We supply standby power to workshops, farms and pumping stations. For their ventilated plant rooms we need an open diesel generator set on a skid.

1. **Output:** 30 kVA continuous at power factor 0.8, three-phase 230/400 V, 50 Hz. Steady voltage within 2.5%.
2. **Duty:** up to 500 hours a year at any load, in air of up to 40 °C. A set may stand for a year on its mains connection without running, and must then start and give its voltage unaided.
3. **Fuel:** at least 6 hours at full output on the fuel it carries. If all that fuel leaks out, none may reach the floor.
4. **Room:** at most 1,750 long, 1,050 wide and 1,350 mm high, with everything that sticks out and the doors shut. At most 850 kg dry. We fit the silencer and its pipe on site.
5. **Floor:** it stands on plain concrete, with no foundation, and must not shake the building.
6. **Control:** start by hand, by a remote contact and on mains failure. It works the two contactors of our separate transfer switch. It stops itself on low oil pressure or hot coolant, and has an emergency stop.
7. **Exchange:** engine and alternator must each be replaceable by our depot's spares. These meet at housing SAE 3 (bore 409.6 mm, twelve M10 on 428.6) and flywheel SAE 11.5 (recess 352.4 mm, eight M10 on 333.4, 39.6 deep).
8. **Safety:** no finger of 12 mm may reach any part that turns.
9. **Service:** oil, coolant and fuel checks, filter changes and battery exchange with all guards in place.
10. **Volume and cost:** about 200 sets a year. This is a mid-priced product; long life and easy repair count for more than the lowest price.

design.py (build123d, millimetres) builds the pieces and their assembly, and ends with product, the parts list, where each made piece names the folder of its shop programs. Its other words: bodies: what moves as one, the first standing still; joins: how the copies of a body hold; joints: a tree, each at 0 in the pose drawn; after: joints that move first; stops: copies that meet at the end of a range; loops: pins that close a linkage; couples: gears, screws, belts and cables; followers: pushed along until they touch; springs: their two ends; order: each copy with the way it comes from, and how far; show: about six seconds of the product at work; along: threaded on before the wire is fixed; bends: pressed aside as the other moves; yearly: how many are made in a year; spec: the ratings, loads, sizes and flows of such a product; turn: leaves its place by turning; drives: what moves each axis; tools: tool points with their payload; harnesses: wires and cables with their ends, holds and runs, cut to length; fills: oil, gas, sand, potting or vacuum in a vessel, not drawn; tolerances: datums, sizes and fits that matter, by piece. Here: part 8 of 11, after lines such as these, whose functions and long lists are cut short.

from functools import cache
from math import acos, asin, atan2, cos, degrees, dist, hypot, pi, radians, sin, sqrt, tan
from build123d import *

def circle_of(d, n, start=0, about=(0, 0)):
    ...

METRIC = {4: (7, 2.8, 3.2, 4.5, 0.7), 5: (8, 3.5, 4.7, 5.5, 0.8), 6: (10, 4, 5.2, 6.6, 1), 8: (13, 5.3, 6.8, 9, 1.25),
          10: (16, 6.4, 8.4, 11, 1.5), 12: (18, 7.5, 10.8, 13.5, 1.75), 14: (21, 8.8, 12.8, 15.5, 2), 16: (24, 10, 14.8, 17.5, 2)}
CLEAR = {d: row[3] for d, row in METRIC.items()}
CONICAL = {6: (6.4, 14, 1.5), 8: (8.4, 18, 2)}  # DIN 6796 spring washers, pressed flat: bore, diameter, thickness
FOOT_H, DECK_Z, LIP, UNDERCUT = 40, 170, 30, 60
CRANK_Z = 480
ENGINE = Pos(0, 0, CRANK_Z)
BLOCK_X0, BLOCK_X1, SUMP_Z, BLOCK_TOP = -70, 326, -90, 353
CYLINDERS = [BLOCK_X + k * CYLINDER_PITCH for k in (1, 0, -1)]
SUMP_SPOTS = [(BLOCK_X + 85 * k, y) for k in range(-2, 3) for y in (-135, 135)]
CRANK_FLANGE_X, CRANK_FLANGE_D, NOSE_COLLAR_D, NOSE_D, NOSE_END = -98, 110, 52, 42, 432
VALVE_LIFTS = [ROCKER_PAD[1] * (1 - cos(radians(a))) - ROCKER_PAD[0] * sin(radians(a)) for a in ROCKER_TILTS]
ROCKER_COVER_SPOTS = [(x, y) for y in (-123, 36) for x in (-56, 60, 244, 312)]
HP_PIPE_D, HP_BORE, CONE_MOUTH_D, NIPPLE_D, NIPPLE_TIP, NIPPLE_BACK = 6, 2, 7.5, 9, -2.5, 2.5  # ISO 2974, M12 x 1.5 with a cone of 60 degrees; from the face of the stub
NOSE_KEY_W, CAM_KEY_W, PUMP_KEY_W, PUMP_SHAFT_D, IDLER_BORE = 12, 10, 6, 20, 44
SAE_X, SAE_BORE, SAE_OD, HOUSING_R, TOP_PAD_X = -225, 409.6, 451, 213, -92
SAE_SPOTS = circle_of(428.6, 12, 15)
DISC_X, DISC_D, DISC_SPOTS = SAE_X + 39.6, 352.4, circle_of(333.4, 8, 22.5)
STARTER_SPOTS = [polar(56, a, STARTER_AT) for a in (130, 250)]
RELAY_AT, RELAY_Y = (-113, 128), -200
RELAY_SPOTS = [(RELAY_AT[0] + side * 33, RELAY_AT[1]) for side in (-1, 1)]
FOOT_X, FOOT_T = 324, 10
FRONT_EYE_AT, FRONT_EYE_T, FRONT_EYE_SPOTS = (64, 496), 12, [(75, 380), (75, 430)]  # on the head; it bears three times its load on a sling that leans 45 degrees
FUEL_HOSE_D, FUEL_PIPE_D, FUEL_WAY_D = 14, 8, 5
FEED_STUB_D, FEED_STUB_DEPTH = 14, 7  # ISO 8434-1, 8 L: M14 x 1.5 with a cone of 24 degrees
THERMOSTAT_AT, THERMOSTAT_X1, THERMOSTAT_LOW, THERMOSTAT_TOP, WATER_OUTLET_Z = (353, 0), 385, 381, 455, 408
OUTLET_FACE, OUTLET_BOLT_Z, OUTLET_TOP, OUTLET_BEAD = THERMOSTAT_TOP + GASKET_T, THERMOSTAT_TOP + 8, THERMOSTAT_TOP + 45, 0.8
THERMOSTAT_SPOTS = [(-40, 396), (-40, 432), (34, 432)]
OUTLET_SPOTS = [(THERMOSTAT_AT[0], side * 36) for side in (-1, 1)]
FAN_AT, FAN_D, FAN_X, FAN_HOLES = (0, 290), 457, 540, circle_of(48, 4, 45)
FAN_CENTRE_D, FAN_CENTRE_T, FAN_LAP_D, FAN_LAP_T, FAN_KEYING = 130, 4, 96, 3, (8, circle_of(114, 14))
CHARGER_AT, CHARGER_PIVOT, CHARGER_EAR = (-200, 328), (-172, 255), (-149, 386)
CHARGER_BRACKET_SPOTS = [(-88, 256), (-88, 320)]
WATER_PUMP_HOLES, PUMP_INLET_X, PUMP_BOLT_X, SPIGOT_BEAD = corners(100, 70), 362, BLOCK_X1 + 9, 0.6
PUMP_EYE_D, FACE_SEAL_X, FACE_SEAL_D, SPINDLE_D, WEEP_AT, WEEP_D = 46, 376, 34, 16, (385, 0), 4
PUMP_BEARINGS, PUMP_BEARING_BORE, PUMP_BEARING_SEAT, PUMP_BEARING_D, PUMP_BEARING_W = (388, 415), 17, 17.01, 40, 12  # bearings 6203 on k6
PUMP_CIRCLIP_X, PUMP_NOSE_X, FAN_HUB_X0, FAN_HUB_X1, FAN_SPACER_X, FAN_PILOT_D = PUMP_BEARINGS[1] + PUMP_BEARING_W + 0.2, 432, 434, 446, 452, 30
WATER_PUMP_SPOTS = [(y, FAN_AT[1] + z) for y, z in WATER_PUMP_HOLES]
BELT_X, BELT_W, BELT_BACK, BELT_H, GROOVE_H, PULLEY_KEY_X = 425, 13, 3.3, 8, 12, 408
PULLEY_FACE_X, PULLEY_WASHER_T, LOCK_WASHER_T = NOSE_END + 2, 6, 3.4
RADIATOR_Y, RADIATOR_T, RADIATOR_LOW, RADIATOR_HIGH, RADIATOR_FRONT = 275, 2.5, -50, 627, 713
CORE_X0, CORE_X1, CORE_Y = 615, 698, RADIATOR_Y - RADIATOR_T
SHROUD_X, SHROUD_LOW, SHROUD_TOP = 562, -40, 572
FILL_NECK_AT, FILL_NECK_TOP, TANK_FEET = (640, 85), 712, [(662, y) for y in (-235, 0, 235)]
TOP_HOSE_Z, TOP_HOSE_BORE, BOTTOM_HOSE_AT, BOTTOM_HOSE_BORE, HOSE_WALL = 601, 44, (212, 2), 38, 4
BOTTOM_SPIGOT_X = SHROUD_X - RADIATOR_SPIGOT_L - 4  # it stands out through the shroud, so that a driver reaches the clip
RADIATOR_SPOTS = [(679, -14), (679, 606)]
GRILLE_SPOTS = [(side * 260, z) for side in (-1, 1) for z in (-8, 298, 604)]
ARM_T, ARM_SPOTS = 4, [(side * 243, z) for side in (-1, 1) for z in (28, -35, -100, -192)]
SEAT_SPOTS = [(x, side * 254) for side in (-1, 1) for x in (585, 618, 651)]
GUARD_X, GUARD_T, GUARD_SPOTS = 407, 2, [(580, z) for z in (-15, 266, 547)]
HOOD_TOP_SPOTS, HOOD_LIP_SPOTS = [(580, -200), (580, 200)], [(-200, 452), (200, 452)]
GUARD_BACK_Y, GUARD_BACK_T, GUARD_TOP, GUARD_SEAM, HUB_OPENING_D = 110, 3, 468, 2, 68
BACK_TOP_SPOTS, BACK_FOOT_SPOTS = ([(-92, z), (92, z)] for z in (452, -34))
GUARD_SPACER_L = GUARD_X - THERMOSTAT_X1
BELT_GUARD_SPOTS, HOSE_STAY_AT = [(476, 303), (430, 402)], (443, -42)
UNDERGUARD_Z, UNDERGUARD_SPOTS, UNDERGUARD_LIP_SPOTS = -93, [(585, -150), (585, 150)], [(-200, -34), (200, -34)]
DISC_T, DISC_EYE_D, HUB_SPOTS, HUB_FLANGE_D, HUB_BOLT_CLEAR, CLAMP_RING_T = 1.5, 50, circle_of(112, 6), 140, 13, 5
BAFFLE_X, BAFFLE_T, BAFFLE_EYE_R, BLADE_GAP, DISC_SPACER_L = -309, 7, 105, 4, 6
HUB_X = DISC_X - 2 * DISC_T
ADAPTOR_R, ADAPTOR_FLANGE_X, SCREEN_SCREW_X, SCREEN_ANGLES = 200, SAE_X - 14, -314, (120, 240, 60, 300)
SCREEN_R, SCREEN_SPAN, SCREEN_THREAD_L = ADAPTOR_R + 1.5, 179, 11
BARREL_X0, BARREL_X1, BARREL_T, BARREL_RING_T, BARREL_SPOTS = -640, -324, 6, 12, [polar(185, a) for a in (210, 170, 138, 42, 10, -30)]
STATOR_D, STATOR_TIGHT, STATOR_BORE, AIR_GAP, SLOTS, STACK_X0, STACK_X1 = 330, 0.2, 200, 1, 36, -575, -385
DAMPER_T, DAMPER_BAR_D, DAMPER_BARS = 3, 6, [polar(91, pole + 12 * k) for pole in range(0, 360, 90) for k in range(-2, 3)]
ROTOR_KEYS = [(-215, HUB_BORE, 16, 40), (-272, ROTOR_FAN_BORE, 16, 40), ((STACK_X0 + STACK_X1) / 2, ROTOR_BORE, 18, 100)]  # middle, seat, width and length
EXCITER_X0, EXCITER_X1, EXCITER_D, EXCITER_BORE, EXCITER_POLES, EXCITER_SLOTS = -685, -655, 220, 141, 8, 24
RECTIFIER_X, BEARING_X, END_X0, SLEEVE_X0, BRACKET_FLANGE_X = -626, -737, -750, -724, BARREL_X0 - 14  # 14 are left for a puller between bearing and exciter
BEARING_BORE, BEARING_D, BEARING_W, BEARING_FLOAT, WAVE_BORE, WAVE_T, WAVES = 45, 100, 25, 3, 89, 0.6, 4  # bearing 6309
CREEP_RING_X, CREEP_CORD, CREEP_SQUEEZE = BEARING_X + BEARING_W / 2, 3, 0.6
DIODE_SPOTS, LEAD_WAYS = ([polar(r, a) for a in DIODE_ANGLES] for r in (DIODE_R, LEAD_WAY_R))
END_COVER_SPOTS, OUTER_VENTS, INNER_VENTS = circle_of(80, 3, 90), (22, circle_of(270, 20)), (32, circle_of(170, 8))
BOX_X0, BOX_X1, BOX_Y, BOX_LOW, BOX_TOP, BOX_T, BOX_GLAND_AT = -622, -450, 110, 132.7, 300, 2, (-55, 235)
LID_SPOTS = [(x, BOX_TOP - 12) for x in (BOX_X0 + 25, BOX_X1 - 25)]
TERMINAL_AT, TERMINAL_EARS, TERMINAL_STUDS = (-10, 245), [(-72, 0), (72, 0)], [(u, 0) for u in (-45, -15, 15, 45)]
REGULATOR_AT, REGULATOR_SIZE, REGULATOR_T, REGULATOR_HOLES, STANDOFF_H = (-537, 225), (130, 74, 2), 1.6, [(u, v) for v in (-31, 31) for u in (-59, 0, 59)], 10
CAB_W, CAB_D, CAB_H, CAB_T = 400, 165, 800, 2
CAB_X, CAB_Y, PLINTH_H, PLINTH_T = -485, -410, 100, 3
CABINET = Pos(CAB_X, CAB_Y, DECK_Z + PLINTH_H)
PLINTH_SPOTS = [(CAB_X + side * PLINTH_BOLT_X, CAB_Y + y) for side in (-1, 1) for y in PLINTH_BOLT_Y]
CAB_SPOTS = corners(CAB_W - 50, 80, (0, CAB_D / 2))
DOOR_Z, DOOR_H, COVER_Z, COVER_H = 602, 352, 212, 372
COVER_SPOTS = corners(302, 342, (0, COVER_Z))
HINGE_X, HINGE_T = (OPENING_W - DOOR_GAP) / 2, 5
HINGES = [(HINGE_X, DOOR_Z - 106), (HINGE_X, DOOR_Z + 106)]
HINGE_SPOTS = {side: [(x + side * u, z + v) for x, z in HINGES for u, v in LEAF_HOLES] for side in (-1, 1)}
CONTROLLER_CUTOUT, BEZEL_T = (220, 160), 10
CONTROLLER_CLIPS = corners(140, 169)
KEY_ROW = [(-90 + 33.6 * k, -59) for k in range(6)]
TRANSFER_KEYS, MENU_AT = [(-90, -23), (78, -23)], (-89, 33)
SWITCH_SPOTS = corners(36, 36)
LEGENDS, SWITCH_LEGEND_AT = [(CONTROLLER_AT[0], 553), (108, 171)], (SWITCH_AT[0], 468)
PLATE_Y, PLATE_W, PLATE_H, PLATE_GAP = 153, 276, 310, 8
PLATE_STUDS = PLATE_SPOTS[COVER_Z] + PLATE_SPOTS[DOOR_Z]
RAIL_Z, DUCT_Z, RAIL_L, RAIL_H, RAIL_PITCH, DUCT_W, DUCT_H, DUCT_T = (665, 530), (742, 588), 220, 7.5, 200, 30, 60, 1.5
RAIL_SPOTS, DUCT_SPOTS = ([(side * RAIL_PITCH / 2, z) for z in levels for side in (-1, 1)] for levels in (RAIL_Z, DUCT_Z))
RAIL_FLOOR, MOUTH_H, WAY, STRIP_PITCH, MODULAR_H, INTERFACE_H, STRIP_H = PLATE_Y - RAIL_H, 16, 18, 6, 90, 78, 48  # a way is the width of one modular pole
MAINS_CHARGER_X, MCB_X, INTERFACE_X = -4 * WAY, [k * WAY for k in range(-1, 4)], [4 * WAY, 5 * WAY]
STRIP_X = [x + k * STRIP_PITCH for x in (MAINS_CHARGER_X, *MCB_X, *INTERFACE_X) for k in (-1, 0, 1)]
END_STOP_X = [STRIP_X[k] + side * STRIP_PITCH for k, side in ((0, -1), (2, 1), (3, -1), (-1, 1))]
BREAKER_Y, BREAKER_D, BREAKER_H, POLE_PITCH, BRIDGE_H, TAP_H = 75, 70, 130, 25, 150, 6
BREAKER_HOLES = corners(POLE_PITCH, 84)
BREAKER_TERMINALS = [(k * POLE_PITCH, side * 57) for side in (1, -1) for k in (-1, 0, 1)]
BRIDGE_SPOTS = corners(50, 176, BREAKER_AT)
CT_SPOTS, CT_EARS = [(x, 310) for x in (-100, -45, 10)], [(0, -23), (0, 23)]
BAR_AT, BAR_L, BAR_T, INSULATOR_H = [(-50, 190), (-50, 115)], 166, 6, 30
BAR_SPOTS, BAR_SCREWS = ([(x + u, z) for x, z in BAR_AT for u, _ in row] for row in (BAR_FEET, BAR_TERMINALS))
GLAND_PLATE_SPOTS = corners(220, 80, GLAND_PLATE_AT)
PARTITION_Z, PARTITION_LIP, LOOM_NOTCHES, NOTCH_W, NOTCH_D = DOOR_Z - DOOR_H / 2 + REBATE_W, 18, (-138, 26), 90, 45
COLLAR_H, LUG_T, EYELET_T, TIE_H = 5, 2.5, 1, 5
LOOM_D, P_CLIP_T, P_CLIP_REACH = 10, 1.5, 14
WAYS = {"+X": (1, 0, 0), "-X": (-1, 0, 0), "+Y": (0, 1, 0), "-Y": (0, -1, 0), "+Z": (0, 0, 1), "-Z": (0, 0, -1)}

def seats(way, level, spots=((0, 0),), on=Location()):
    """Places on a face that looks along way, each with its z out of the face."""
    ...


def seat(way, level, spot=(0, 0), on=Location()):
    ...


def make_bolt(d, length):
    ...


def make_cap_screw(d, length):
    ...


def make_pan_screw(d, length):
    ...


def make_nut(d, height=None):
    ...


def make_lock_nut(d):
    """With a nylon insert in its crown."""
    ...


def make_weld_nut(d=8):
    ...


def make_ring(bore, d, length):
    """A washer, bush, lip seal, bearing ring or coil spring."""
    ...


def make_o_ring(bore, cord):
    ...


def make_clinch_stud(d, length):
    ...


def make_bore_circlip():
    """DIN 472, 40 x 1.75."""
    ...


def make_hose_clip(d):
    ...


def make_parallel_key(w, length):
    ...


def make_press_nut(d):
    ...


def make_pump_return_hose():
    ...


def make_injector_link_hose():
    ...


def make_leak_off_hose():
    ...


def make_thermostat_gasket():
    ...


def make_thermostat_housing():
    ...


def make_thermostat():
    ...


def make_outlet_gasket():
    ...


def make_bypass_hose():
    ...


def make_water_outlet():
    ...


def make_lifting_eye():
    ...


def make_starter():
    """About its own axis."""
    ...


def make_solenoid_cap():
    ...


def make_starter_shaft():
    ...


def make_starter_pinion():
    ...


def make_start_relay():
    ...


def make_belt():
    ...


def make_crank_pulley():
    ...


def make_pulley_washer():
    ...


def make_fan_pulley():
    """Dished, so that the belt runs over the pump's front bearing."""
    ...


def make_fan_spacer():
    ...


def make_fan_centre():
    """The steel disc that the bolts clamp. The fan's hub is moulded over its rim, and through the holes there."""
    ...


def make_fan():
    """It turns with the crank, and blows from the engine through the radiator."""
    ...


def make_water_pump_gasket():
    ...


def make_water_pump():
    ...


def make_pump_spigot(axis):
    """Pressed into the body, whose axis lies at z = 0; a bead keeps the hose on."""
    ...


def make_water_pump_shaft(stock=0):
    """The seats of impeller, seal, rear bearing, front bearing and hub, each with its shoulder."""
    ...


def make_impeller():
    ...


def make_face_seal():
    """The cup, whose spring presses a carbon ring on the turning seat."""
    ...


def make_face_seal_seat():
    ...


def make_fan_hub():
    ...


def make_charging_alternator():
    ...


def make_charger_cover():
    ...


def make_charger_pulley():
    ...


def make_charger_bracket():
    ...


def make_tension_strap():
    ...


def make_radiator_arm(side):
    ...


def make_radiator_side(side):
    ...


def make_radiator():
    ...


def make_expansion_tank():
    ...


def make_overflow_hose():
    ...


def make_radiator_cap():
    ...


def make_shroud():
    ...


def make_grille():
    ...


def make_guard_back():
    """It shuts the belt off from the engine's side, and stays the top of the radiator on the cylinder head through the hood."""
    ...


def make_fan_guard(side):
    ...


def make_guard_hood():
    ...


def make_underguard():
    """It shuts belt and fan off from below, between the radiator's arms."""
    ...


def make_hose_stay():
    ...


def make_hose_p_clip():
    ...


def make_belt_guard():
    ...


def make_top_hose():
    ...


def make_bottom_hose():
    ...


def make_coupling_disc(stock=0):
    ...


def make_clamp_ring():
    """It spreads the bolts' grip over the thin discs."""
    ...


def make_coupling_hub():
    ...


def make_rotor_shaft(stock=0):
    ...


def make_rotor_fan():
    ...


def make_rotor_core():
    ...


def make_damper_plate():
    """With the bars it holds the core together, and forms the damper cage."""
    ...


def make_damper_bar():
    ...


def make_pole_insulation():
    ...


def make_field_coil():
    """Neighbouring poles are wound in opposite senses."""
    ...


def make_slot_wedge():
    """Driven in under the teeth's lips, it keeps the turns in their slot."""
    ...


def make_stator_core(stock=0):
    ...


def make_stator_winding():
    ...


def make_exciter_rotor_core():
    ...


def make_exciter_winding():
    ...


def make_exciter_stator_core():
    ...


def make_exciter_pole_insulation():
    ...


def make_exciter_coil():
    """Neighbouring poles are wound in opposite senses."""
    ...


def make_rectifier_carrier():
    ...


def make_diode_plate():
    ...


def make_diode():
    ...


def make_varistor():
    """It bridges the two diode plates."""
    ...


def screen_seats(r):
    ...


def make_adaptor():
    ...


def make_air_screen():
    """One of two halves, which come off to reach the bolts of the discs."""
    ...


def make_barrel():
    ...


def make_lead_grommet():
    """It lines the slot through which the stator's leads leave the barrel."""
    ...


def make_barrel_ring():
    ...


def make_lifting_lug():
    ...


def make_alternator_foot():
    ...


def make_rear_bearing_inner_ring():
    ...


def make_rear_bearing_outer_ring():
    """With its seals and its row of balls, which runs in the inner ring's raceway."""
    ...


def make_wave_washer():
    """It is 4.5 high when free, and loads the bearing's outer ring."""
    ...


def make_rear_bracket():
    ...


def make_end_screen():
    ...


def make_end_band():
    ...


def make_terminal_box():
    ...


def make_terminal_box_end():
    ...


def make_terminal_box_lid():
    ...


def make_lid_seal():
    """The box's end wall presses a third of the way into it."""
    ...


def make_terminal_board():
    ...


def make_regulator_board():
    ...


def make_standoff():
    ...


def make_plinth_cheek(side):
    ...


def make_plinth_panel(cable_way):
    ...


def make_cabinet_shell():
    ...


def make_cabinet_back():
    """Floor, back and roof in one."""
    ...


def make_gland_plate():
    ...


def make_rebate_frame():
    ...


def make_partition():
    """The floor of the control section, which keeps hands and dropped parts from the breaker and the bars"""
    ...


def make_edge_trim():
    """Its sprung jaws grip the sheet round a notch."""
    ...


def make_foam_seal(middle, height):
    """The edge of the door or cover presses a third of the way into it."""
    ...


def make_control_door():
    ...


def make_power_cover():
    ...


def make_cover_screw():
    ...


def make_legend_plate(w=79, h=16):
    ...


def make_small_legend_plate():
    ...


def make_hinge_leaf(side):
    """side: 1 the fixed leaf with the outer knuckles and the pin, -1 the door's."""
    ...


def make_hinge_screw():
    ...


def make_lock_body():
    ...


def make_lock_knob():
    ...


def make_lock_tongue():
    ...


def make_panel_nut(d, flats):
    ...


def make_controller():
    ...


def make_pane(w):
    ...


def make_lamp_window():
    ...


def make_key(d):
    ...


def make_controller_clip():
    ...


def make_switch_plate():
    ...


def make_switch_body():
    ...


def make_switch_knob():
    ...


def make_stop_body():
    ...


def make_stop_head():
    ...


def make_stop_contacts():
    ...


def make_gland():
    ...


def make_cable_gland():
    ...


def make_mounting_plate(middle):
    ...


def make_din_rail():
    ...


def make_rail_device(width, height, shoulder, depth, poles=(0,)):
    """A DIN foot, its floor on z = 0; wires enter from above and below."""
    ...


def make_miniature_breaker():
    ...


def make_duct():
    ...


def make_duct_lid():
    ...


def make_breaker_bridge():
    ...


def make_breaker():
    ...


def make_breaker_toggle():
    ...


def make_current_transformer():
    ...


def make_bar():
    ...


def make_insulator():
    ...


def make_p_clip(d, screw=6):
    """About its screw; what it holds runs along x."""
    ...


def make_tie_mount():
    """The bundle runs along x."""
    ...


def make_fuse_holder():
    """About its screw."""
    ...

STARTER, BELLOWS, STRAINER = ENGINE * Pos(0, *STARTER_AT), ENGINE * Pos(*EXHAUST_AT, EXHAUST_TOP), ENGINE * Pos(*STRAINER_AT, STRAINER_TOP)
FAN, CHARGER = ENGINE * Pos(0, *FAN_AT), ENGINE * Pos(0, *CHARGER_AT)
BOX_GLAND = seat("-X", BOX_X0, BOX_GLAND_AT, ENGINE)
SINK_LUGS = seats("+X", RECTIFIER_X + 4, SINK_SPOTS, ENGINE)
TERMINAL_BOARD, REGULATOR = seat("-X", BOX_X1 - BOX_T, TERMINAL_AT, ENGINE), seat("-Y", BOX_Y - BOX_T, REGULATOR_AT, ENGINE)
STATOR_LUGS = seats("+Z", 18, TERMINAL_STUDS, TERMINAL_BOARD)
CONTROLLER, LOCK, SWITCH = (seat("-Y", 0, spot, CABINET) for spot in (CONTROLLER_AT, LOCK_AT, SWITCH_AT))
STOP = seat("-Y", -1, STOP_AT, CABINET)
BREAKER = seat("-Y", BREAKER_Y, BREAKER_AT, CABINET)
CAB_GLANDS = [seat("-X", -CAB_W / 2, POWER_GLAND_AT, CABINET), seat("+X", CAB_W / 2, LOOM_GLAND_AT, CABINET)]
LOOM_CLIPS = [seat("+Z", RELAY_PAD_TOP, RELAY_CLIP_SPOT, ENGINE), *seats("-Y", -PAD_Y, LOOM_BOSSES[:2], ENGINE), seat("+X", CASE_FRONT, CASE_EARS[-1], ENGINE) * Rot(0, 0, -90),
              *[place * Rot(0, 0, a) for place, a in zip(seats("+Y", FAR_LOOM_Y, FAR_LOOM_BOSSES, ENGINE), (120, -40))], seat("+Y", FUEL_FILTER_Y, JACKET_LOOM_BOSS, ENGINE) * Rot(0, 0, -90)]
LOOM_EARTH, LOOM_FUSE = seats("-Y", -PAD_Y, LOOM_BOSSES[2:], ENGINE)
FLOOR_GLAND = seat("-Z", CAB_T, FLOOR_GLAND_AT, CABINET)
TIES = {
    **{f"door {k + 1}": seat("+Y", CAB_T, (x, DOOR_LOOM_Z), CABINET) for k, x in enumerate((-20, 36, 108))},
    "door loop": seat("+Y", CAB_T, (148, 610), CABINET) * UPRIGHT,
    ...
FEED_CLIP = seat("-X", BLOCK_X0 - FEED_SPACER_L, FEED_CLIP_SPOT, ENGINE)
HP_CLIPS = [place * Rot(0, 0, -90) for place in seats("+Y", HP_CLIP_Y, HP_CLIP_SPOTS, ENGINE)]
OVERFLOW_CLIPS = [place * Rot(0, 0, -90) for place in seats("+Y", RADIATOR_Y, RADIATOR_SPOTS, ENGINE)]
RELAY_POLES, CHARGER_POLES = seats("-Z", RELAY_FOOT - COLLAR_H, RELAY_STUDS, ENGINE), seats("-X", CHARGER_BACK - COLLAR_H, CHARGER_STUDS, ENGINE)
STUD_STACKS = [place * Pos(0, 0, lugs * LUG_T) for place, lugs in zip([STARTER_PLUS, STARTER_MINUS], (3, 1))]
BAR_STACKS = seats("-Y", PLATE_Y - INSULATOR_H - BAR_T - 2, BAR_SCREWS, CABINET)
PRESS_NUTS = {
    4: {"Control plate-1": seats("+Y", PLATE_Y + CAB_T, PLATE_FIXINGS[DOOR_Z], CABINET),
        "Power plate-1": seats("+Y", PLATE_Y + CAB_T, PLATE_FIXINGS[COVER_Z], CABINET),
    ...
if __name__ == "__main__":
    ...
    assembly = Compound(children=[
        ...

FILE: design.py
        *[p * make_p_clip(HP_PIPE_D) for p in HP_CLIPS],  # Injection pipe clip
        *[p * Pos(0, 0, 2 * P_CLIP_T) * make_bolt(6, 12) for p in HP_CLIPS],  # M6x12 bolt
        ENGINE * make_pump_return_hose(),  # Pump return hose-1
        *[ENGINE * Pos(x, 0, 0) * make_injector_link_hose() for x in CYLINDERS[1:]],  # Injector link hose
        ENGINE * make_leak_off_hose(),  # Leak-off hose-1
        ENGINE * make_thermostat_gasket(),  # Thermostat gasket-1
        ENGINE * make_thermostat_housing(),  # Thermostat housing-1
        seat("+Z", THERMOSTAT_TOP, THERMOSTAT_AT, ENGINE) * make_thermostat(),  # Thermostat-1
        ENGINE * make_outlet_gasket(),  # Water outlet gasket-1
        ENGINE * make_water_outlet(),  # Water outlet-1
        *[p * make_bolt(6, 20) for p in seats("+Z", OUTLET_BOLT_Z, OUTLET_SPOTS, ENGINE)],  # M6x20 bolt
        ENGINE * make_lifting_eye(),  # Lifting eye-1
        *[p * make_bolt(10, 30) for p in seats("+X", BLOCK_X1 + FRONT_EYE_T, FRONT_EYE_SPOTS, ENGINE)],  # M10x30 bolt
        seat("+X", THERMOSTAT_X1 + 6, THERMOSTAT_SPOTS[0], ENGINE) * make_bolt(8, 80),  # Thermostat housing bolt-1
        *[p * make_ring(CLEAR[8], 16, GUARD_SPACER_L) for p in seats("-X", GUARD_X, THERMOSTAT_SPOTS[1:], ENGINE)],  # Guard spacer
        ENGINE * make_guard_back(),  # Guard back-1
        *[p * make_bolt(8, 100) for p in seats("+X", GUARD_X + GUARD_BACK_T, THERMOSTAT_SPOTS[1:], ENGINE)],  # Guard back bolt
        STARTER * make_starter(),  # Starter motor-1
        STARTER * make_solenoid_cap(),  # Starter solenoid cap-1
        STARTER * make_starter_shaft(),  # Starter shaft-1
        STARTER * make_starter_pinion(),  # Starter pinion-1
        *[p * make_cap_screw(10, 30) for p in seats("+X", BLOCK_X0 + 12, STARTER_SPOTS, ENGINE)],  # Starter screw
        ENGINE * make_start_relay(),  # Start relay-1
        *[p * make_bolt(6, 12) for p in seats("-Y", RELAY_Y - 2, RELAY_SPOTS, ENGINE)],  # M6x12 bolt
        ENGINE * make_crank_pulley(),  # Crank pulley-1
        ENGINE * Pos(PULLEY_KEY_X, 0, NOSE_D / 2) * make_parallel_key(NOSE_KEY_W, 40),  # Pulley key-1
        seat("+X", PULLEY_FACE_X, on=ENGINE) * make_pulley_washer(),  # Pulley washer-1
        seat("+X", PULLEY_FACE_X + PULLEY_WASHER_T, on=ENGINE) * make_ring(17, 25.4, LOCK_WASHER_T),  # Lock washer-1
        seat("+X", PULLEY_FACE_X + PULLEY_WASHER_T + LOCK_WASHER_T, on=ENGINE) * make_bolt(16, 40),  # Pulley bolt-1
        FAN * make_water_pump_gasket(),  # Water pump gasket-1
        FAN * make_water_pump(),  # Water pump-1
        seat("-Y", 0, (PUMP_INLET_X, 0), FAN) * make_pump_spigot("Y"),  # Pump inlet spigot-1
        seat("-Z", 0, THERMOSTAT_AT, FAN) * make_pump_spigot("Z"),  # Bypass spigot-1
        ENGINE * make_bypass_hose(),  # Bypass hose-1
        *[seat("+Z", z, THERMOSTAT_AT, ENGINE) * make_hose_clip(19) for z in (FAN_AT[1] + 55, THERMOSTAT_LOW - 15)],  # Bypass hose clip
        FAN * make_water_pump_shaft(),  # Water pump shaft-1
        FAN * make_impeller(),  # Impeller-1
        seat("+X", FACE_SEAL_X, on=FAN) * make_face_seal(),  # Face seal-1
        seat("+X", FACE_SEAL_X, on=FAN) * make_face_seal_seat(),  # Face seal seat-1
        *[seat("+X", x, on=FAN) * make_ring(PUMP_BEARING_BORE, 24.4, PUMP_BEARING_W) for x in PUMP_BEARINGS],  # Pump bearing inner ring
        *[seat("+X", x, on=FAN) * make_ring(24.5, PUMP_BEARING_D, PUMP_BEARING_W) for x in PUMP_BEARINGS],  # Pump bearing outer ring
        seat("+X", PUMP_CIRCLIP_X + 0.05, on=FAN) * make_bore_circlip(),  # Bore circlip-7
        FAN * make_fan_hub(),  # Fan hub-1
        *[p * make_bolt(8, 20) for p in seats("+X", PUMP_BOLT_X, WATER_PUMP_SPOTS, ENGINE)],  # M8x20 bolt
        FAN * make_fan_pulley(),  # Fan pulley-1
        FAN * make_fan_spacer(),  # Fan spacer-1
        FAN * make_fan(),  # Radiator fan-1
        FAN * make_fan_centre(),  # Fan centre-1
        *[p * make_bolt(8, 110) for p in seats("+X", FAN_X + FAN_CENTRE_T, FAN_HOLES, FAN)],  # Fan bolt
        ENGINE * make_charger_bracket(),  # Pivot bracket-1
        *[p * make_bolt(8, 20) for p in seats("+X", BLOCK_X1 + 10, CHARGER_BRACKET_SPOTS, ENGINE)],  # M8x20 bolt
        ENGINE * make_charging_alternator(),  # Charging alternator-1
        ENGINE * make_charger_cover(),  # Charging alternator cover-1
        CHARGER * make_charger_pulley(),  # Charging alternator pulley-1
        seat("+X", THERMOSTAT_X1, CHARGER_PIVOT, ENGINE) * make_bolt(10, 60),  # Pivot bolt-1
        ENGINE * make_tension_strap(),  # Tension strap-1
        seat("+X", THERMOSTAT_X1 + 6, CHARGER_EAR, ENGINE) * make_bolt(8, 20),  # M8x20 bolt-21
        ENGINE * make_belt(),  # V-belt-1
        ENGINE * make_radiator_arm(-1),  # Near radiator arm-1
        ENGINE * make_radiator_arm(1),  # Far radiator arm-1
        *[p * make_bolt(10, 30) for p in seats("+X", FOOT_X + ARM_T, ARM_SPOTS, ENGINE)],  # M10x30 bolt
        *[p * make_lock_nut(10) for p in seats("-X", FOOT_X - FOOT_T, ARM_SPOTS, ENGINE)],  # Radiator arm nut
        ENGINE * make_radiator(),  # Radiator-1
        ENGINE * make_expansion_tank(),  # Expansion tank-1
        ENGINE * make_overflow_hose(),  # Overflow hose-1
        *[p * make_p_clip(FUEL_PIPE_D, 8) for p in [*OVERFLOW_CLIPS, FEED_CLIP]],  # Pipe clip
        ENGINE * Pos(*FILL_NECK_AT, FILL_NECK_TOP) * make_radiator_cap(),  # Radiator cap-1
        ENGINE * make_radiator_side(-1),  # Near radiator side-1
        ENGINE * make_radiator_side(1),  # Far radiator side-1
        *[p * make_bolt(8, 16) for p in seats("-Y", -RADIATOR_Y, RADIATOR_SPOTS, ENGINE) + seats("+Y", RADIATOR_Y + 2 * P_CLIP_T, RADIATOR_SPOTS, ENGINE)],  # M8x16 bolt
        *[p * make_bolt(6, 12) for p in seats("-Z", RADIATOR_LOW - ARM_T, SEAT_SPOTS, ENGINE)],  # M6x12 bolt
        ENGINE * make_shroud(),  # Fan shroud-1
        ENGINE * make_grille(),  # Radiator grille-1
        *[p * make_bolt(6, 12) for p in seats("+X", RADIATOR_FRONT + 1.5, GRILLE_SPOTS, ENGINE)],  # M6x12 bolt
        ENGINE * make_fan_guard(-1),  # Near fan guard-1
        ENGINE * make_fan_guard(1),  # Far fan guard-1
        ENGINE * make_guard_hood(),  # Guard hood-1
        ENGINE * make_underguard(),  # Underguard-1
        *[p * make_bolt(5, 10) for p in seats("-Y", -RADIATOR_Y - GUARD_T, GUARD_SPOTS, ENGINE) + seats("+Y", RADIATOR_Y + GUARD_T, GUARD_SPOTS, ENGINE)],  # Guard bolt
        *[p * make_bolt(5, 10) for p in seats("+Z", SHROUD_TOP + GUARD_T, HOOD_TOP_SPOTS, ENGINE) + seats("-X", GUARD_X - GUARD_T, HOOD_LIP_SPOTS, ENGINE)],  # Guard bolt
        *[p * make_bolt(5, 10) for p in seats("-Z", SHROUD_LOW - GUARD_T, UNDERGUARD_SPOTS, ENGINE) + seats("-X", GUARD_X - GUARD_T, UNDERGUARD_LIP_SPOTS, ENGINE)],  # Guard bolt
        *[p * make_bolt(5, 10) for p in seats("-X", GUARD_X - GUARD_T, BACK_TOP_SPOTS + BACK_FOOT_SPOTS, ENGINE)],  # Guard bolt
        ENGINE * make_belt_guard(),  # Belt guard-1
        *[p * make_bolt(8, 16) for p in seats("-Y", -RADIATOR_Y - 2 * GUARD_T, BELT_GUARD_SPOTS, ENGINE)],  # M8x16 bolt
        *[p * make_weld_nut() for p in seats("+Y", -RADIATOR_Y, BELT_GUARD_SPOTS, ENGINE)],  # Weld nut
        ENGINE * make_top_hose(),  # Top hose-1
        *[p * make_hose_clip(TOP_HOSE_BORE + 2 * HOSE_WALL) for p in (seat("+Z", THERMOSTAT_TOP + 30, THERMOSTAT_AT, ENGINE), seat("+X", CORE_X0 - 14, (0, TOP_HOSE_Z), ENGINE))],  # Top hose clip
        ENGINE * make_hose_stay(),  # Hose stay-1
        ENGINE * Pos(HOSE_STAY_AT[0], 0, TOP_HOSE_Z) * make_hose_p_clip(),  # Hose support clip-1
        seat("+Z", TOP_HOSE_Z - 26, HOSE_STAY_AT, ENGINE) * make_bolt(5, 12),  # M5x12 bolt-1
        ENGINE * make_bottom_hose(),  # Bottom hose-1
        *[p * make_hose_clip(BOTTOM_HOSE_BORE + 2 * HOSE_WALL) for p in (seat("+Y", 97, (PUMP_INLET_X, 0), FAN), seat("+X", BOTTOM_SPIGOT_X + 18, BOTTOM_HOSE_AT, ENGINE))],  # Bottom hose clip
        *[ENGINE * Pos(x, 0, 0) * make_coupling_disc() for x in (DISC_X, DISC_X - DISC_T)],  # Coupling disc
        *[p * make_ring(10.5, 18, DISC_SPACER_L) for p in seats("-X", HUB_X, DISC_SPOTS, ENGINE)],  # Disc spacer
        *[p * make_bolt(10, 25) for p in seats("-X", HUB_X - DISC_SPACER_L, DISC_SPOTS, ENGINE)],  # M10x25 bolt
        ENGINE * make_coupling_hub(),  # Coupling hub-1
        ENGINE * make_clamp_ring(),  # Clamp ring-1
        *[p * make_bolt(12, 25) for p in seats("+X", DISC_X + CLAMP_RING_T, HUB_SPOTS, ENGINE)],  # M12x25 bolt
        ENGINE * make_rotor_shaft(),  # Rotor shaft-1
        *[ENGINE * Pos(x, 0, d / 2) * make_parallel_key(w, length) for x, d, w, length in ROTOR_KEYS[:2]],  # Hub key
        *[ENGINE * Pos(x, 0, d / 2) * make_parallel_key(w, length) for x, d, w, length in ROTOR_KEYS[2:]],  # Core key
        ENGINE * make_rotor_fan(),  # Rotor fan-1
        ENGINE * make_rotor_core(),  # Rotor core-1
        *[ENGINE * Pos(x, 0, 0) * make_damper_plate() for x in (STACK_X0, STACK_X1 - DAMPER_T)],  # Damper plate
        *[ENGINE * Pos(0, *spot) * make_damper_bar() for spot in DAMPER_BARS],  # Damper bar
        *[ENGINE * Rot(a, 0, 0) * make_pole_insulation() for a in range(0, 360, 90)],  # Pole insulation
        *[ENGINE * Rot(a, 0, 0) * make_field_coil() for a in range(0, 360, 90)],  # Field coil
        ENGINE * make_rectifier_carrier(),  # Rectifier carrier-1
        *[ENGINE * Rot(a, 0, 0) * make_diode_plate() for a in (0, 180)],  # Diode plate
        ENGINE * make_varistor(),  # Varistor-1
        *[p * Pos(0, 0, EYELET_T) * make_pan_screw(5, 16) for p in SINK_LUGS],  # Diode plate screw
        *[p * make_diode() for p in seats("+X", RECTIFIER_X + 4, DIODE_SPOTS[:3], ENGINE)],  # Forward diode
        *[p * make_diode() for p in seats("+X", RECTIFIER_X + 4, DIODE_SPOTS[3:], ENGINE)],  # Reverse diode
        ENGINE * make_exciter_rotor_core(),  # Exciter rotor core-1
        ENGINE * make_exciter_winding(),  # Exciter winding-1
        seat("+X", BEARING_X, on=ENGINE) * make_rear_bearing_inner_ring(),  # Rear bearing inner ring-1
        seat("+X", BEARING_X, on=ENGINE) * make_rear_bearing_outer_ring(),  # Rear bearing outer ring-1
        ENGINE * make_adaptor(),  # Alternator adaptor-1
        *[p * make_bolt(10, 30) for p in seats("-X", ADAPTOR_FLANGE_X, SAE_SPOTS, ENGINE)],  # M10x30 bolt
        *[ENGINE * Rot(a, 0, 0) * make_air_screen() for a in (0, 180)],  # Air screen
        *[ENGINE * p * make_pan_screw(5, 10) for p in screen_seats(SCREEN_R)],  # Pan screw
        ENGINE * make_barrel(),  # Stator barrel-1
        ENGINE * make_lead_grommet(),  # Lead grommet-1
        *[ENGINE * Pos(x, 0, 0) * make_barrel_ring() for x in (BARREL_X1 - BARREL_RING_T, BARREL_X0)],  # Barrel ring
        *[p * make_bolt(10, 25) for p in seats("-X", BARREL_X1 - BARREL_RING_T, BARREL_SPOTS, ENGINE) + seats("+X", BARREL_X0 + BARREL_RING_T, BARREL_SPOTS, ENGINE)],  # M10x25 bolt
        ENGINE * make_alternator_foot(),  # Alternator foot-1
        ENGINE * make_lifting_lug(),  # Lifting lug-1
        ENGINE * make_stator_core(),  # Stator core-1
        ENGINE * make_stator_winding(),  # Stator winding-1
        *[ENGINE * Rot(k * 360 / SLOTS, 0, 0) * make_slot_wedge() for k in range(SLOTS)],  # Slot wedge
        ENGINE * make_rear_bracket(),  # Rear bracket-1
        seat("+X", BEARING_X - BEARING_FLOAT, on=ENGINE) * make_wave_washer(),  # Wave washer-1
        seat("+X", CREEP_RING_X, on=ENGINE) * make_o_ring(BEARING_D - CREEP_SQUEEZE, CREEP_CORD),  # Bearing O-ring-1
        ENGINE * make_exciter_stator_core(),  # Exciter stator core-1
        *[ENGINE * Rot(k * 360 / EXCITER_POLES, 0, 0) * make_exciter_pole_insulation() for k in range(EXCITER_POLES)],  # Exciter pole insulation
        *[ENGINE * Rot(k * 360 / EXCITER_POLES, 0, 0) * make_exciter_coil() for k in range(EXCITER_POLES)],  # Exciter coil
        ENGINE * make_end_screen(),  # End screen-1
        ENGINE * make_end_band(),  # End band-1
        *[p * make_bolt(6, 12) for p in seats("-X", END_X0 - 1.5, END_COVER_SPOTS, ENGINE)],  # M6x12 bolt
        ENGINE * make_terminal_box(),  # Terminal box-1
        ENGINE * make_terminal_box_end(),  # Terminal box end-1
        ENGINE * make_terminal_box_lid(),  # Terminal box lid-1
        *[ENGINE * Pos(x, 0, 0) * make_lid_seal() for x in (BOX_X0 + 2.5, BOX_X1 - 2.5)],  # Lid seal
        *[p * make_pan_screw(5, 10) for p in seats("-Y", -BOX_Y - BOX_T, LID_SPOTS, ENGINE) + seats("+Y", BOX_Y + BOX_T, LID_SPOTS, ENGINE)],  # Pan screw
        TERMINAL_BOARD * make_terminal_board(),  # Terminal block-1
        *[p * make_bolt(5, 12) for p in seats("+Z", 6, TERMINAL_EARS, TERMINAL_BOARD)],  # M5x12 bolt
        *[p * Pos(0, 0, 2 * LUG_T) * make_ring(*CONICAL[6]) for p in STATOR_LUGS],  # M6 spring washer
        *[p * Pos(0, 0, 2 * LUG_T + CONICAL[6][2]) * make_nut(6) for p in STATOR_LUGS],  # M6 nut
        *[p * make_standoff() for p in seats("+Z", 0, REGULATOR_HOLES, REGULATOR)],  # Regulator standoff
        REGULATOR * Pos(0, 0, STANDOFF_H) * make_regulator_board(),  # Regulator board-1
        *[p * make_pan_screw(4, 8) for p in seats("+Z", STANDOFF_H + REGULATOR_T, REGULATOR_HOLES, REGULATOR)],  # M4x8 screw
        CABINET * make_plinth_cheek(-1),  # Left plinth cheek-1
        CABINET * make_plinth_cheek(1),  # Right plinth cheek-1
        CABINET * make_plinth_panel(False),  # Plinth front-1
        CABINET * Pos(0, CAB_D - PLINTH_T, 0) * make_plinth_panel(True),  # Plinth back-1
        *[p * make_bolt(8, 16) for p in seats("+Z", DECK_Z + PLINTH_T, PLINTH_SPOTS)],  # M8x16 bolt
        CABINET * make_cabinet_shell(),  # Cabinet shell-1
        CABINET * make_cabinet_back(),  # Cabinet back-1
        CABINET * make_rebate_frame(),  # Rebate frame-1
        CABINET * make_partition(),  # Partition-1
        *[CABINET * Pos(x, 0, PARTITION_Z) * make_edge_trim() for x in LOOM_NOTCHES],  # Edge trim
        CABINET * make_foam_seal(DOOR_Z, DOOR_H),  # Door seal-1
        CABINET * make_foam_seal(COVER_Z, COVER_H),  # Cover seal-1
        *[p * make_bolt(6, 12) for p in seats("+Z", CAB_T, CAB_SPOTS, CABINET)],  # M6x12 bolt
        CABINET * make_gland_plate(),  # Gland plate-1
        *[p * make_pan_screw(5, 10) for p in seats("+Z", 2 * CAB_T, GLAND_PLATE_SPOTS, CABINET)],  # Pan screw
        *[p * make_gland() for p in CAB_GLANDS + [BOX_GLAND]],  # Conduit gland
        *[seat("-Z", -CAB_T, on=p) * make_panel_nut(32, 38) for p in CAB_GLANDS + [BOX_GLAND]],  # Gland nut
        FLOOR_GLAND * make_cable_gland(),  # Cable gland-1
        seat("-Z", -CAB_T, on=FLOOR_GLAND) * make_panel_nut(20, 26),  # Cable gland nut-1
        *[p * make_clinch_stud(6, 20) for p in seats("-Y", CAB_D, PLATE_STUDS, CABINET)],  # Plate stud
        *[p * make_ring(6.4, 12, PLATE_GAP) for p in seats("-Y", CAB_D - CAB_T, PLATE_STUDS, CABINET)],  # Spacer sleeve
        *[p * make_nut(6) for p in seats("-Y", PLATE_Y, PLATE_STUDS, CABINET)],  # M6 nut
        CABINET * make_mounting_plate(DOOR_Z),  # Control plate-1
        CABINET * make_mounting_plate(COVER_Z),  # Power plate-1
        *[seat("-Y", PLATE_Y, (0, z), CABINET) * make_din_rail() for z in RAIL_Z],  # DIN rail
        *[seat("-Y", PLATE_Y, (0, z), CABINET) * make_duct() for z in DUCT_Z],  # Wiring duct
        *[seat("-Y", PLATE_Y, (0, z), CABINET) * make_duct_lid() for z in DUCT_Z],  # Duct lid
        *[p * make_pan_screw(4, 8) for p in seats("-Y", PLATE_Y - 1, RAIL_SPOTS, CABINET) + seats("-Y", PLATE_Y - DUCT_T, DUCT_SPOTS, CABINET)],  # M4x8 screw
        seat("-Y", RAIL_FLOOR, (MAINS_CHARGER_X, RAIL_Z[0]), CABINET) * make_rail_device(4 * WAY, MODULAR_H, 44, 66, (-3, 3)),  # Battery charger-1
        *[seat("-Y", RAIL_FLOOR, (x, RAIL_Z[0]), CABINET) * make_miniature_breaker() for x in MCB_X],  # Miniature breaker
        *[seat("-Y", RAIL_FLOOR, (x, RAIL_Z[0]), CABINET) * make_rail_device(16, INTERFACE_H, 28, 62, (-3, 3)) for x in INTERFACE_X],  # Control relay
        *[seat("-Y", RAIL_FLOOR, (x, RAIL_Z[1]), CABINET) * make_rail_device(STRIP_PITCH - 0.1, STRIP_H, 34, 40) for x in STRIP_X],  # Rail terminal
        *[seat("-Y", RAIL_FLOOR, (x, RAIL_Z[1]), CABINET) * make_rail_device(STRIP_PITCH - 0.1, 44, 24, 30, ()) for x in END_STOP_X],  # Rail end stop
        CABINET * make_breaker_bridge(),  # Breaker bridge-1
        *[p * make_pan_screw(4, 8) for p in seats("-Y", PLATE_Y - CAB_T, BRIDGE_SPOTS, CABINET)],  # M4x8 screw
        BREAKER * make_breaker(),  # Main breaker-1
        BREAKER * make_breaker_toggle(),  # Breaker toggle-1
        *[p * make_cap_screw(4, 70) for p in seats("+Z", BREAKER_D - 6, BREAKER_HOLES, BREAKER)],  # Breaker screw
        *[p * make_cap_screw(6, 12) for p in seats("+Z", 27, BREAKER_TERMINALS, BREAKER)],  # Breaker terminal screw
        *[p * make_current_transformer() for p in seats("-Y", PLATE_Y, CT_SPOTS, CABINET)],  # Current transformer
        *[p * make_pan_screw(4, 8) for on in seats("-Y", PLATE_Y, CT_SPOTS, CABINET) for p in seats("+Z", 3, CT_EARS, on)],  # M4x8 screw
        *[p * make_insulator() for p in seats("-Y", PLATE_Y, BAR_SPOTS, CABINET)],  # Bar insulator
        *[p * make_bar() for p in seats("-Y", PLATE_Y - INSULATOR_H, BAR_AT, CABINET)],  # Copper bar
        *[p * make_bolt(6, 12) for p in seats("-Y", PLATE_Y - INSULATOR_H - BAR_T, BAR_SPOTS, CABINET)],  # M6x12 bolt
        *[p * make_ring(*CONICAL[6]) for p in BAR_STACKS],  # M6 spring washer
        *[p * Pos(0, 0, CONICAL[6][2]) * make_bolt(6, 12) for p in BAR_STACKS],  # M6x12 bolt
        CABINET * make_power_cover(),  # Power cover-1
        *[p * make_cover_screw() for p in seats("-Y", 0, COVER_SPOTS, CABINET)],  # Cover screw
        *[p * make_legend_plate() for p in seats("-Y", 0, LEGENDS, CABINET)],  # Legend plate
        seat("-Y", 0, SWITCH_LEGEND_AT, CABINET) * make_small_legend_plate(),  # Small legend plate-1
        CABINET * make_control_door(),  # Control door-1
        *[p * make_hinge_leaf(1) for p in seats("-Y", 0, HINGES, CABINET)],  # Fixed hinge leaf
        *[p * make_hinge_leaf(-1) for p in seats("-Y", 0, HINGES, CABINET)],  # Door hinge leaf
        *[p * make_hinge_screw() for p in seats("-Y", -HINGE_T, HINGE_SPOTS[-1] + HINGE_SPOTS[1], CABINET)],  # Hinge screw
        LOCK * make_lock_body(),  # Lock body-1
        LOCK * make_lock_knob(),  # Lock knob-1
        LOCK * make_lock_tongue(),  # Lock tongue-1
        seat("-Z", -CAB_T, on=LOCK) * make_panel_nut(22, 27),  # Lock nut-1
        CONTROLLER * make_controller(),  # Controller-1
        CONTROLLER * Pos(-13, 25, BEZEL_T - 2) * make_pane(84),  # Controller display-1
        CONTROLLER * Pos(62, 25, BEZEL_T - 2) * make_lamp_window(),  # Controller lamp window-1
        seat("+Z", BEZEL_T - 1, KEY_ROW[0], CONTROLLER) * make_key(14),  # Stop key-1
        seat("+Z", BEZEL_T - 1, KEY_ROW[-1], CONTROLLER) * make_key(14),  # Start key-1
        *[p * make_key(14) for p in seats("+Z", BEZEL_T - 1, KEY_ROW[1:-1] + TRANSFER_KEYS, CONTROLLER)],  # Mode key
        *[p * make_key(8) for p in seats("+Z", BEZEL_T - 1, [MENU_AT, *circle_of(30, 4, 0, MENU_AT)], CONTROLLER)],  # Menu key
        *[p * make_controller_clip() for p in seats("-Z", -CAB_T, CONTROLLER_CLIPS, CONTROLLER)],  # Controller clip
        SWITCH * make_switch_plate(),  # Control switch plate-1

        SWITCH * make_switch_body(),  # Control switch body-1
        SWITCH * make_switch_knob(),  # Control switch knob-1
        *[p * make_pan_screw(4, 12) for p in seats("+Z", 1.8, SWITCH_SPOTS, SWITCH)],  # Switch screw
        STOP * Pos(0, 0, -1) * make_ring(22.5, 56, 1),  # Emergency stop disc-1
        STOP * make_stop_body(),  # Emergency stop body-1
        STOP * make_stop_head(),  # Emergency stop head-1
        STOP * make_stop_contacts(),  # Emergency stop contacts-1
        seat("-Z", -1 - CAB_T, on=STOP) * make_panel_nut(22, 27),  # Emergency stop nut-1
        *[p * make_press_nut(4) for places in PRESS_NUTS[4].values() for p in places],  # Panel press nut
        *[p * make_press_nut(5) for places in PRESS_NUTS[5].values() for p in places],  # Small press nut
        *[p * make_press_nut(6) for places in PRESS_NUTS[6].values() for p in places],  # Press nut
        *[p * make_p_clip(LOOM_D) for p in LOOM_CLIPS],  # Loom clip
        LOOM_FUSE * make_fuse_holder(),  # Loom fuse-1
        *[p * Pos(0, 0, 2 * P_CLIP_T) * make_bolt(6, 12) for p in [*LOOM_CLIPS[:3], LOOM_EARTH, LOOM_FUSE, *LOOM_CLIPS[4:]]],  # Loom bolt
        *[p * make_tie_mount() for p in TIES.values()],  # Tie mount
        LOOM_CLIPS[3] * Pos(0, 0, 2 * P_CLIP_T) * make_bolt(6, 20),  # M6x20 bolt-3
        *[p * make_ring(*CONICAL[8]) for p in STUD_STACKS],  # M8 spring washer
        *[p * Pos(0, 0, CONICAL[8][2]) * make_nut(8) for p in STUD_STACKS],  # Stud nut
        *[p * Pos(0, 0, LUG_T) * make_ring(*CONICAL[6]) for p in RELAY_POLES + CHARGER_POLES],  # M6 spring washer
        *[p * Pos(0, 0, LUG_T + CONICAL[6][2]) * make_nut(6) for p in RELAY_POLES + CHARGER_POLES],  # M6 nut
    ])


# Standard parts that serve in several places: each use with its count, in the order of the copies
SHARED = {
    "M5x12 bolt": {"hose stay bolt": 1, "terminal block bolts": 2},
    "M6x12 bolt": {"hatch bolts": 4, "pipe clip bolts": 3, "start relay bolts": 2, "radiator frame bolts": 12, "end screen bolts": 3, "cabinet bolts": 4, "bar bolts": 4, "bar terminal screws": len(BAR_SCREWS)},
    "M6x16 bolt": {"timing cover bolts": 5, "rocker cover bolts": len(ROCKER_COVER_SPOTS), "lift pump bolts": 4},
    "M6x20 bolt": {"water outlet bolts": 2, "cover clip bolt": 1},
    "M8x16 bolt": {"timing case bolts": 4, "filter bolts": 4, "radiator bolts": 4, "belt guard bolts": 2, "plinth bolts": 6},
    "M8x20 bolt": {"sump bolts": len(SUMP_SPOTS), "inlet bolts": 4, "water pump bolts": 4, "bracket bolts": 3},
    "M8x25 bolt": {"battery bolts": 4, "bellows bolts": 4, "feed clip bolt": 1, "injection pump bolts": 3},
    "M10x25 bolt": {"cleaner bracket bolts": 2, "disc bolts": 8, "barrel bolts": 12},
    "M10x30 bolt": {"lifting eye bolts": 2, "radiator arm bolts": 8, "adaptor bolts": 12},
    "M12x25 bolt": {"cam gear bolt": 1, "engine foot bolts": 4, "hub bolts": 6},
    "M12x35 bolt": {"flywheel bolts": 6, "beam bolts": 6},
    "M4x8 screw": {"regulator screws": len(REGULATOR_HOLES), "plate screws": 18},
    "M6x20 screw": {"fuel line screws": 2, "injector screws": 6},
    "M6 nut": {"terminal nuts": 4, "plate nuts": 8, "small stud nuts": 4},
    "M12 lock nut": {"foot nuts": 4, "mount nuts": 10},
    "M6 spring washer": {"terminal washers": 4, "bar terminal washers": len(BAR_SCREWS), "small stud washers": 4},
    "M8 spring washer": {"earth washers": 7, "stud washers": 2},
    "Spacer sleeve": {"fuel line spacers": 2, "plate spacers": 8},
    "Screw plug": {"drain plugs": 4, "oil plug": 1, "tapping plug": 1},
}


def used(use):
    name, counts = next(row for row in SHARED.items() if use in row[1])
    before = sum(list(counts.values())[:list(counts).index(use)])
    return copies(name, before + counts[use])[before:]


def copies(name, count):
    return [f"{name}-{k + 1}" for k in range(count if isinstance(count, int) else len(count))]


def made(material, finish, *names, **more):
    return {name: {"folder": name.lower().replace(" ", "_"), "material": material, "finish": finish, **more} for name in names}


def unit(title, material, finish, grams, *threads, **more):
    return {"bought": title, "material": material, "finish": finish, "grams": grams, **({"threads": list(threads)} if threads else {}), **more}


def standard(title, *names, finish="zinc steel"):
    return {name: {"bought": title, "finish": finish} for name in names}


def thread(is_male, d, start, end, at=(0, 0), axis="Z", pitch=None, on=Location()):
    a, b = (list(seat("+" + axis, level, at, on).position) for level in (start, end))
    return {"male": is_male, "d": d, "pitch": pitch or METRIC[d][4], "from": a, "to": b}


def feed_thread(face, axis):
    return thread(MALE, FEED_STUB_D, face, face + 10, axis, "X", 1.5)


def joined(how, first, *others):
    return [[other, first, how] for other in others]


def paired(how, first, second, count):
    return [[a, b, how] for a, b in zip(copies(first, count), copies(second, count))]


def drawing(datums, *features):
    return {"general": "ISO 2768-mK", "datums": [list(datum) for datum in datums], "features": list(features)}


def fit(d, size, x, y=0, z=0, ra=0.8):
    return {"at": [x, y, z], "d": d, "size": size, "position": 0.05, "ra": ra}


def hose_joins(hose, *spigots, clips=None):
    """A hose is pushed over its spigots and clipped."""
    return joined("press", f"{hose}-1", *spigots) + joined("clamp", f"{hose}-1", *clips or copies(f"{hose} clip", spigots))


def put(what, way=None, travel=60, **more):
    step = {"put": [what] if isinstance(what, str) else what, **more}
    return {**step, "from": list(WAYS.get(way, way)), "travel": travel} if way else step


def clipped(hose, clips):
    return put(f"{hose}-1", in_place="threaded"), put(clips, along=f"{hose}-1")


def one_by_one(names, way, travel=60):
    return [put(name, way, travel) for name in names]


def earth_joint(k):
    return [f"Earth stud-{k}", [used("earth washers")[k - 1], f"Earth nut-{k}"]]


def by_sides(names, first_move, reach=200):
    """The first half of the copies comes in from the near side, the second from the far side."""
    half = len(names) // 2
    return [put(part, path=[list(first_move), [0, side * reach, 0]]) for part, side in ((names[:half], -1), (names[half:], 1))]


def through_window(spot):
    """From a hole of the discs back past the fan, and out through the adaptor's nearest window."""
    y, z = min(circle_of(SAE_OD + 100, 6, 30), key=lambda outside: dist(outside, spot))
    return [[-85, 0, 0], [0, y - spot[0], z - spot[1]]]


def group(name, *steps):
    return {"group": name, "steps": list(steps)}


def press_nuts(host):
    """The nuts that are pressed into a sheet, with their places."""
    rows = [(name, [(sheet, place) for sheet, places in PRESS_NUTS[d].items() for place in places]) for name, d in (("Panel press nut", 4), ("Small press nut", 5), ("Press nut", 6))]
    return {nut: place for name, row in rows for nut, (sheet, place) in zip(copies(name, row), row) if sheet == host}


def nutted(host, *way):
    """A sheet gets its press nuts before it is put."""
    name = f"{host} with nuts"
    return [group(name, put(host), *[put(nut, tuple(Plane(place).z_dir), 12) for nut, place in press_nuts(host).items()]), put("@" + name, *way)]


def joint(name, kind, on, at, way, **more):
    return {"name": name, "type": kind, "on": on, "moves": name, "at": list(at), "axis": list(WAYS[way]), **more}


def up(x, y, z):
    """A point of the engine's frame in the product's."""
    return [x, y, z + CRANK_Z]


MALE, FEMALE = True, False
BLACK, ENGINE_BLACK, CREAM, GASKET_GREEN = "#0e1013 paint", "#1b1d20 paint", "#e2d8c3 paint", "#3d4a44 plastic"
S235, DC01, IRON, DUCTILE, C45, CRMO, SPINDLE_STEEL = "mild steel S235", "steel DC01", "cast iron", "ductile iron GJS-600", "steel C45", "alloy steel 42CrMo4", "stainless steel 420"
CASE_STEEL, A356, AL6061, FIBRE, STAINLESS = "case-hardening steel 16MnCr5", "aluminium A356", "aluminium 6061-T6", "aramid paper", "stainless steel 304"
CAM_IRON, SINTERED, PISTON_ALLOY = "cast iron GJL-300", "sintered steel", "aluminium 2618"
PIPE_STEEL = "pressure vessel steel P355"  # seamless and cold drawn, ISO 8535-1


def share(name, k, each):
    """The copies that belong to the k-th cylinder or valve, counted from 1."""
    return copies(name, k * each)[-each:]


def piston_rings(k):
    return [*share("Piston ring", k, 2), f"Oil control ring-{k}"]


THREE, SIX = (1, 2, 3), (1, 2, 3, 4, 5, 6)
GUARD_BOLTS = copies("Guard bolt", 18)
PUMP_BOLT_WAYS = [[0, 150, 0]], [[0, 0, 95], [0, 200, 0]], [[0, 150, 0]]  # the inner one passes over the governor
VALVE_COPIES = [f"{kind} valve-{k}" for k in THREE for kind in ("Exhaust", "Inlet")]
SPRING_COPIES = [f"{'Open valve' if lift else 'Valve'} spring-{sum(bool(other) == bool(lift) for other in VALVE_LIFTS[:k + 1])}" for k, lift in enumerate(VALVE_LIFTS)]
VALVE_STEEL = "stainless steel 440C"
LIFT_PUMP_UNIT = "cam-driven fuel lift pump with sprung plunger, 7 stroke, 0.5 bar"
TERMINAL_NUT = "hexagon nut M8 with captive conical spring washer 8.4 x 18 x 2"
AIR_CLEANER = "dry air cleaner 150 x 300 with paper element and clipped lid, 2.5 m3/min"
INJECTION_UNIT = "rotary injection pump, 3 outlets, governed at 1500 rpm, fuel solenoid 12 V 15 W"
STARTER_UNIT = "geared starter motor 12 V 3 kW with solenoid and one-way clutch, 10 teeth"
INJECTION_PIPES = ["Front injection pipe", "Middle injection pipe", "Rear injection pipe"]
FAN_UNIT = "pusher fan 457, 7 blades on a moulded-in steel centre, 1 kW at 1875 rpm"
FACE_SEAL = "water pump face seal 16 x 34, carbon on silicon carbide"
CHARGER_UNIT = "charging alternator 14 V 65 A with regulator, pulley and PPS rear cover"
RADIATOR_UNIT = "brazed tube-and-fin radiator 524 x 542, 20 kW, with expansion tank"
DIODE_COPIES = [*copies("Forward diode", 3), *copies("Reverse diode", 3)]  # on the plus plate and on the minus plate
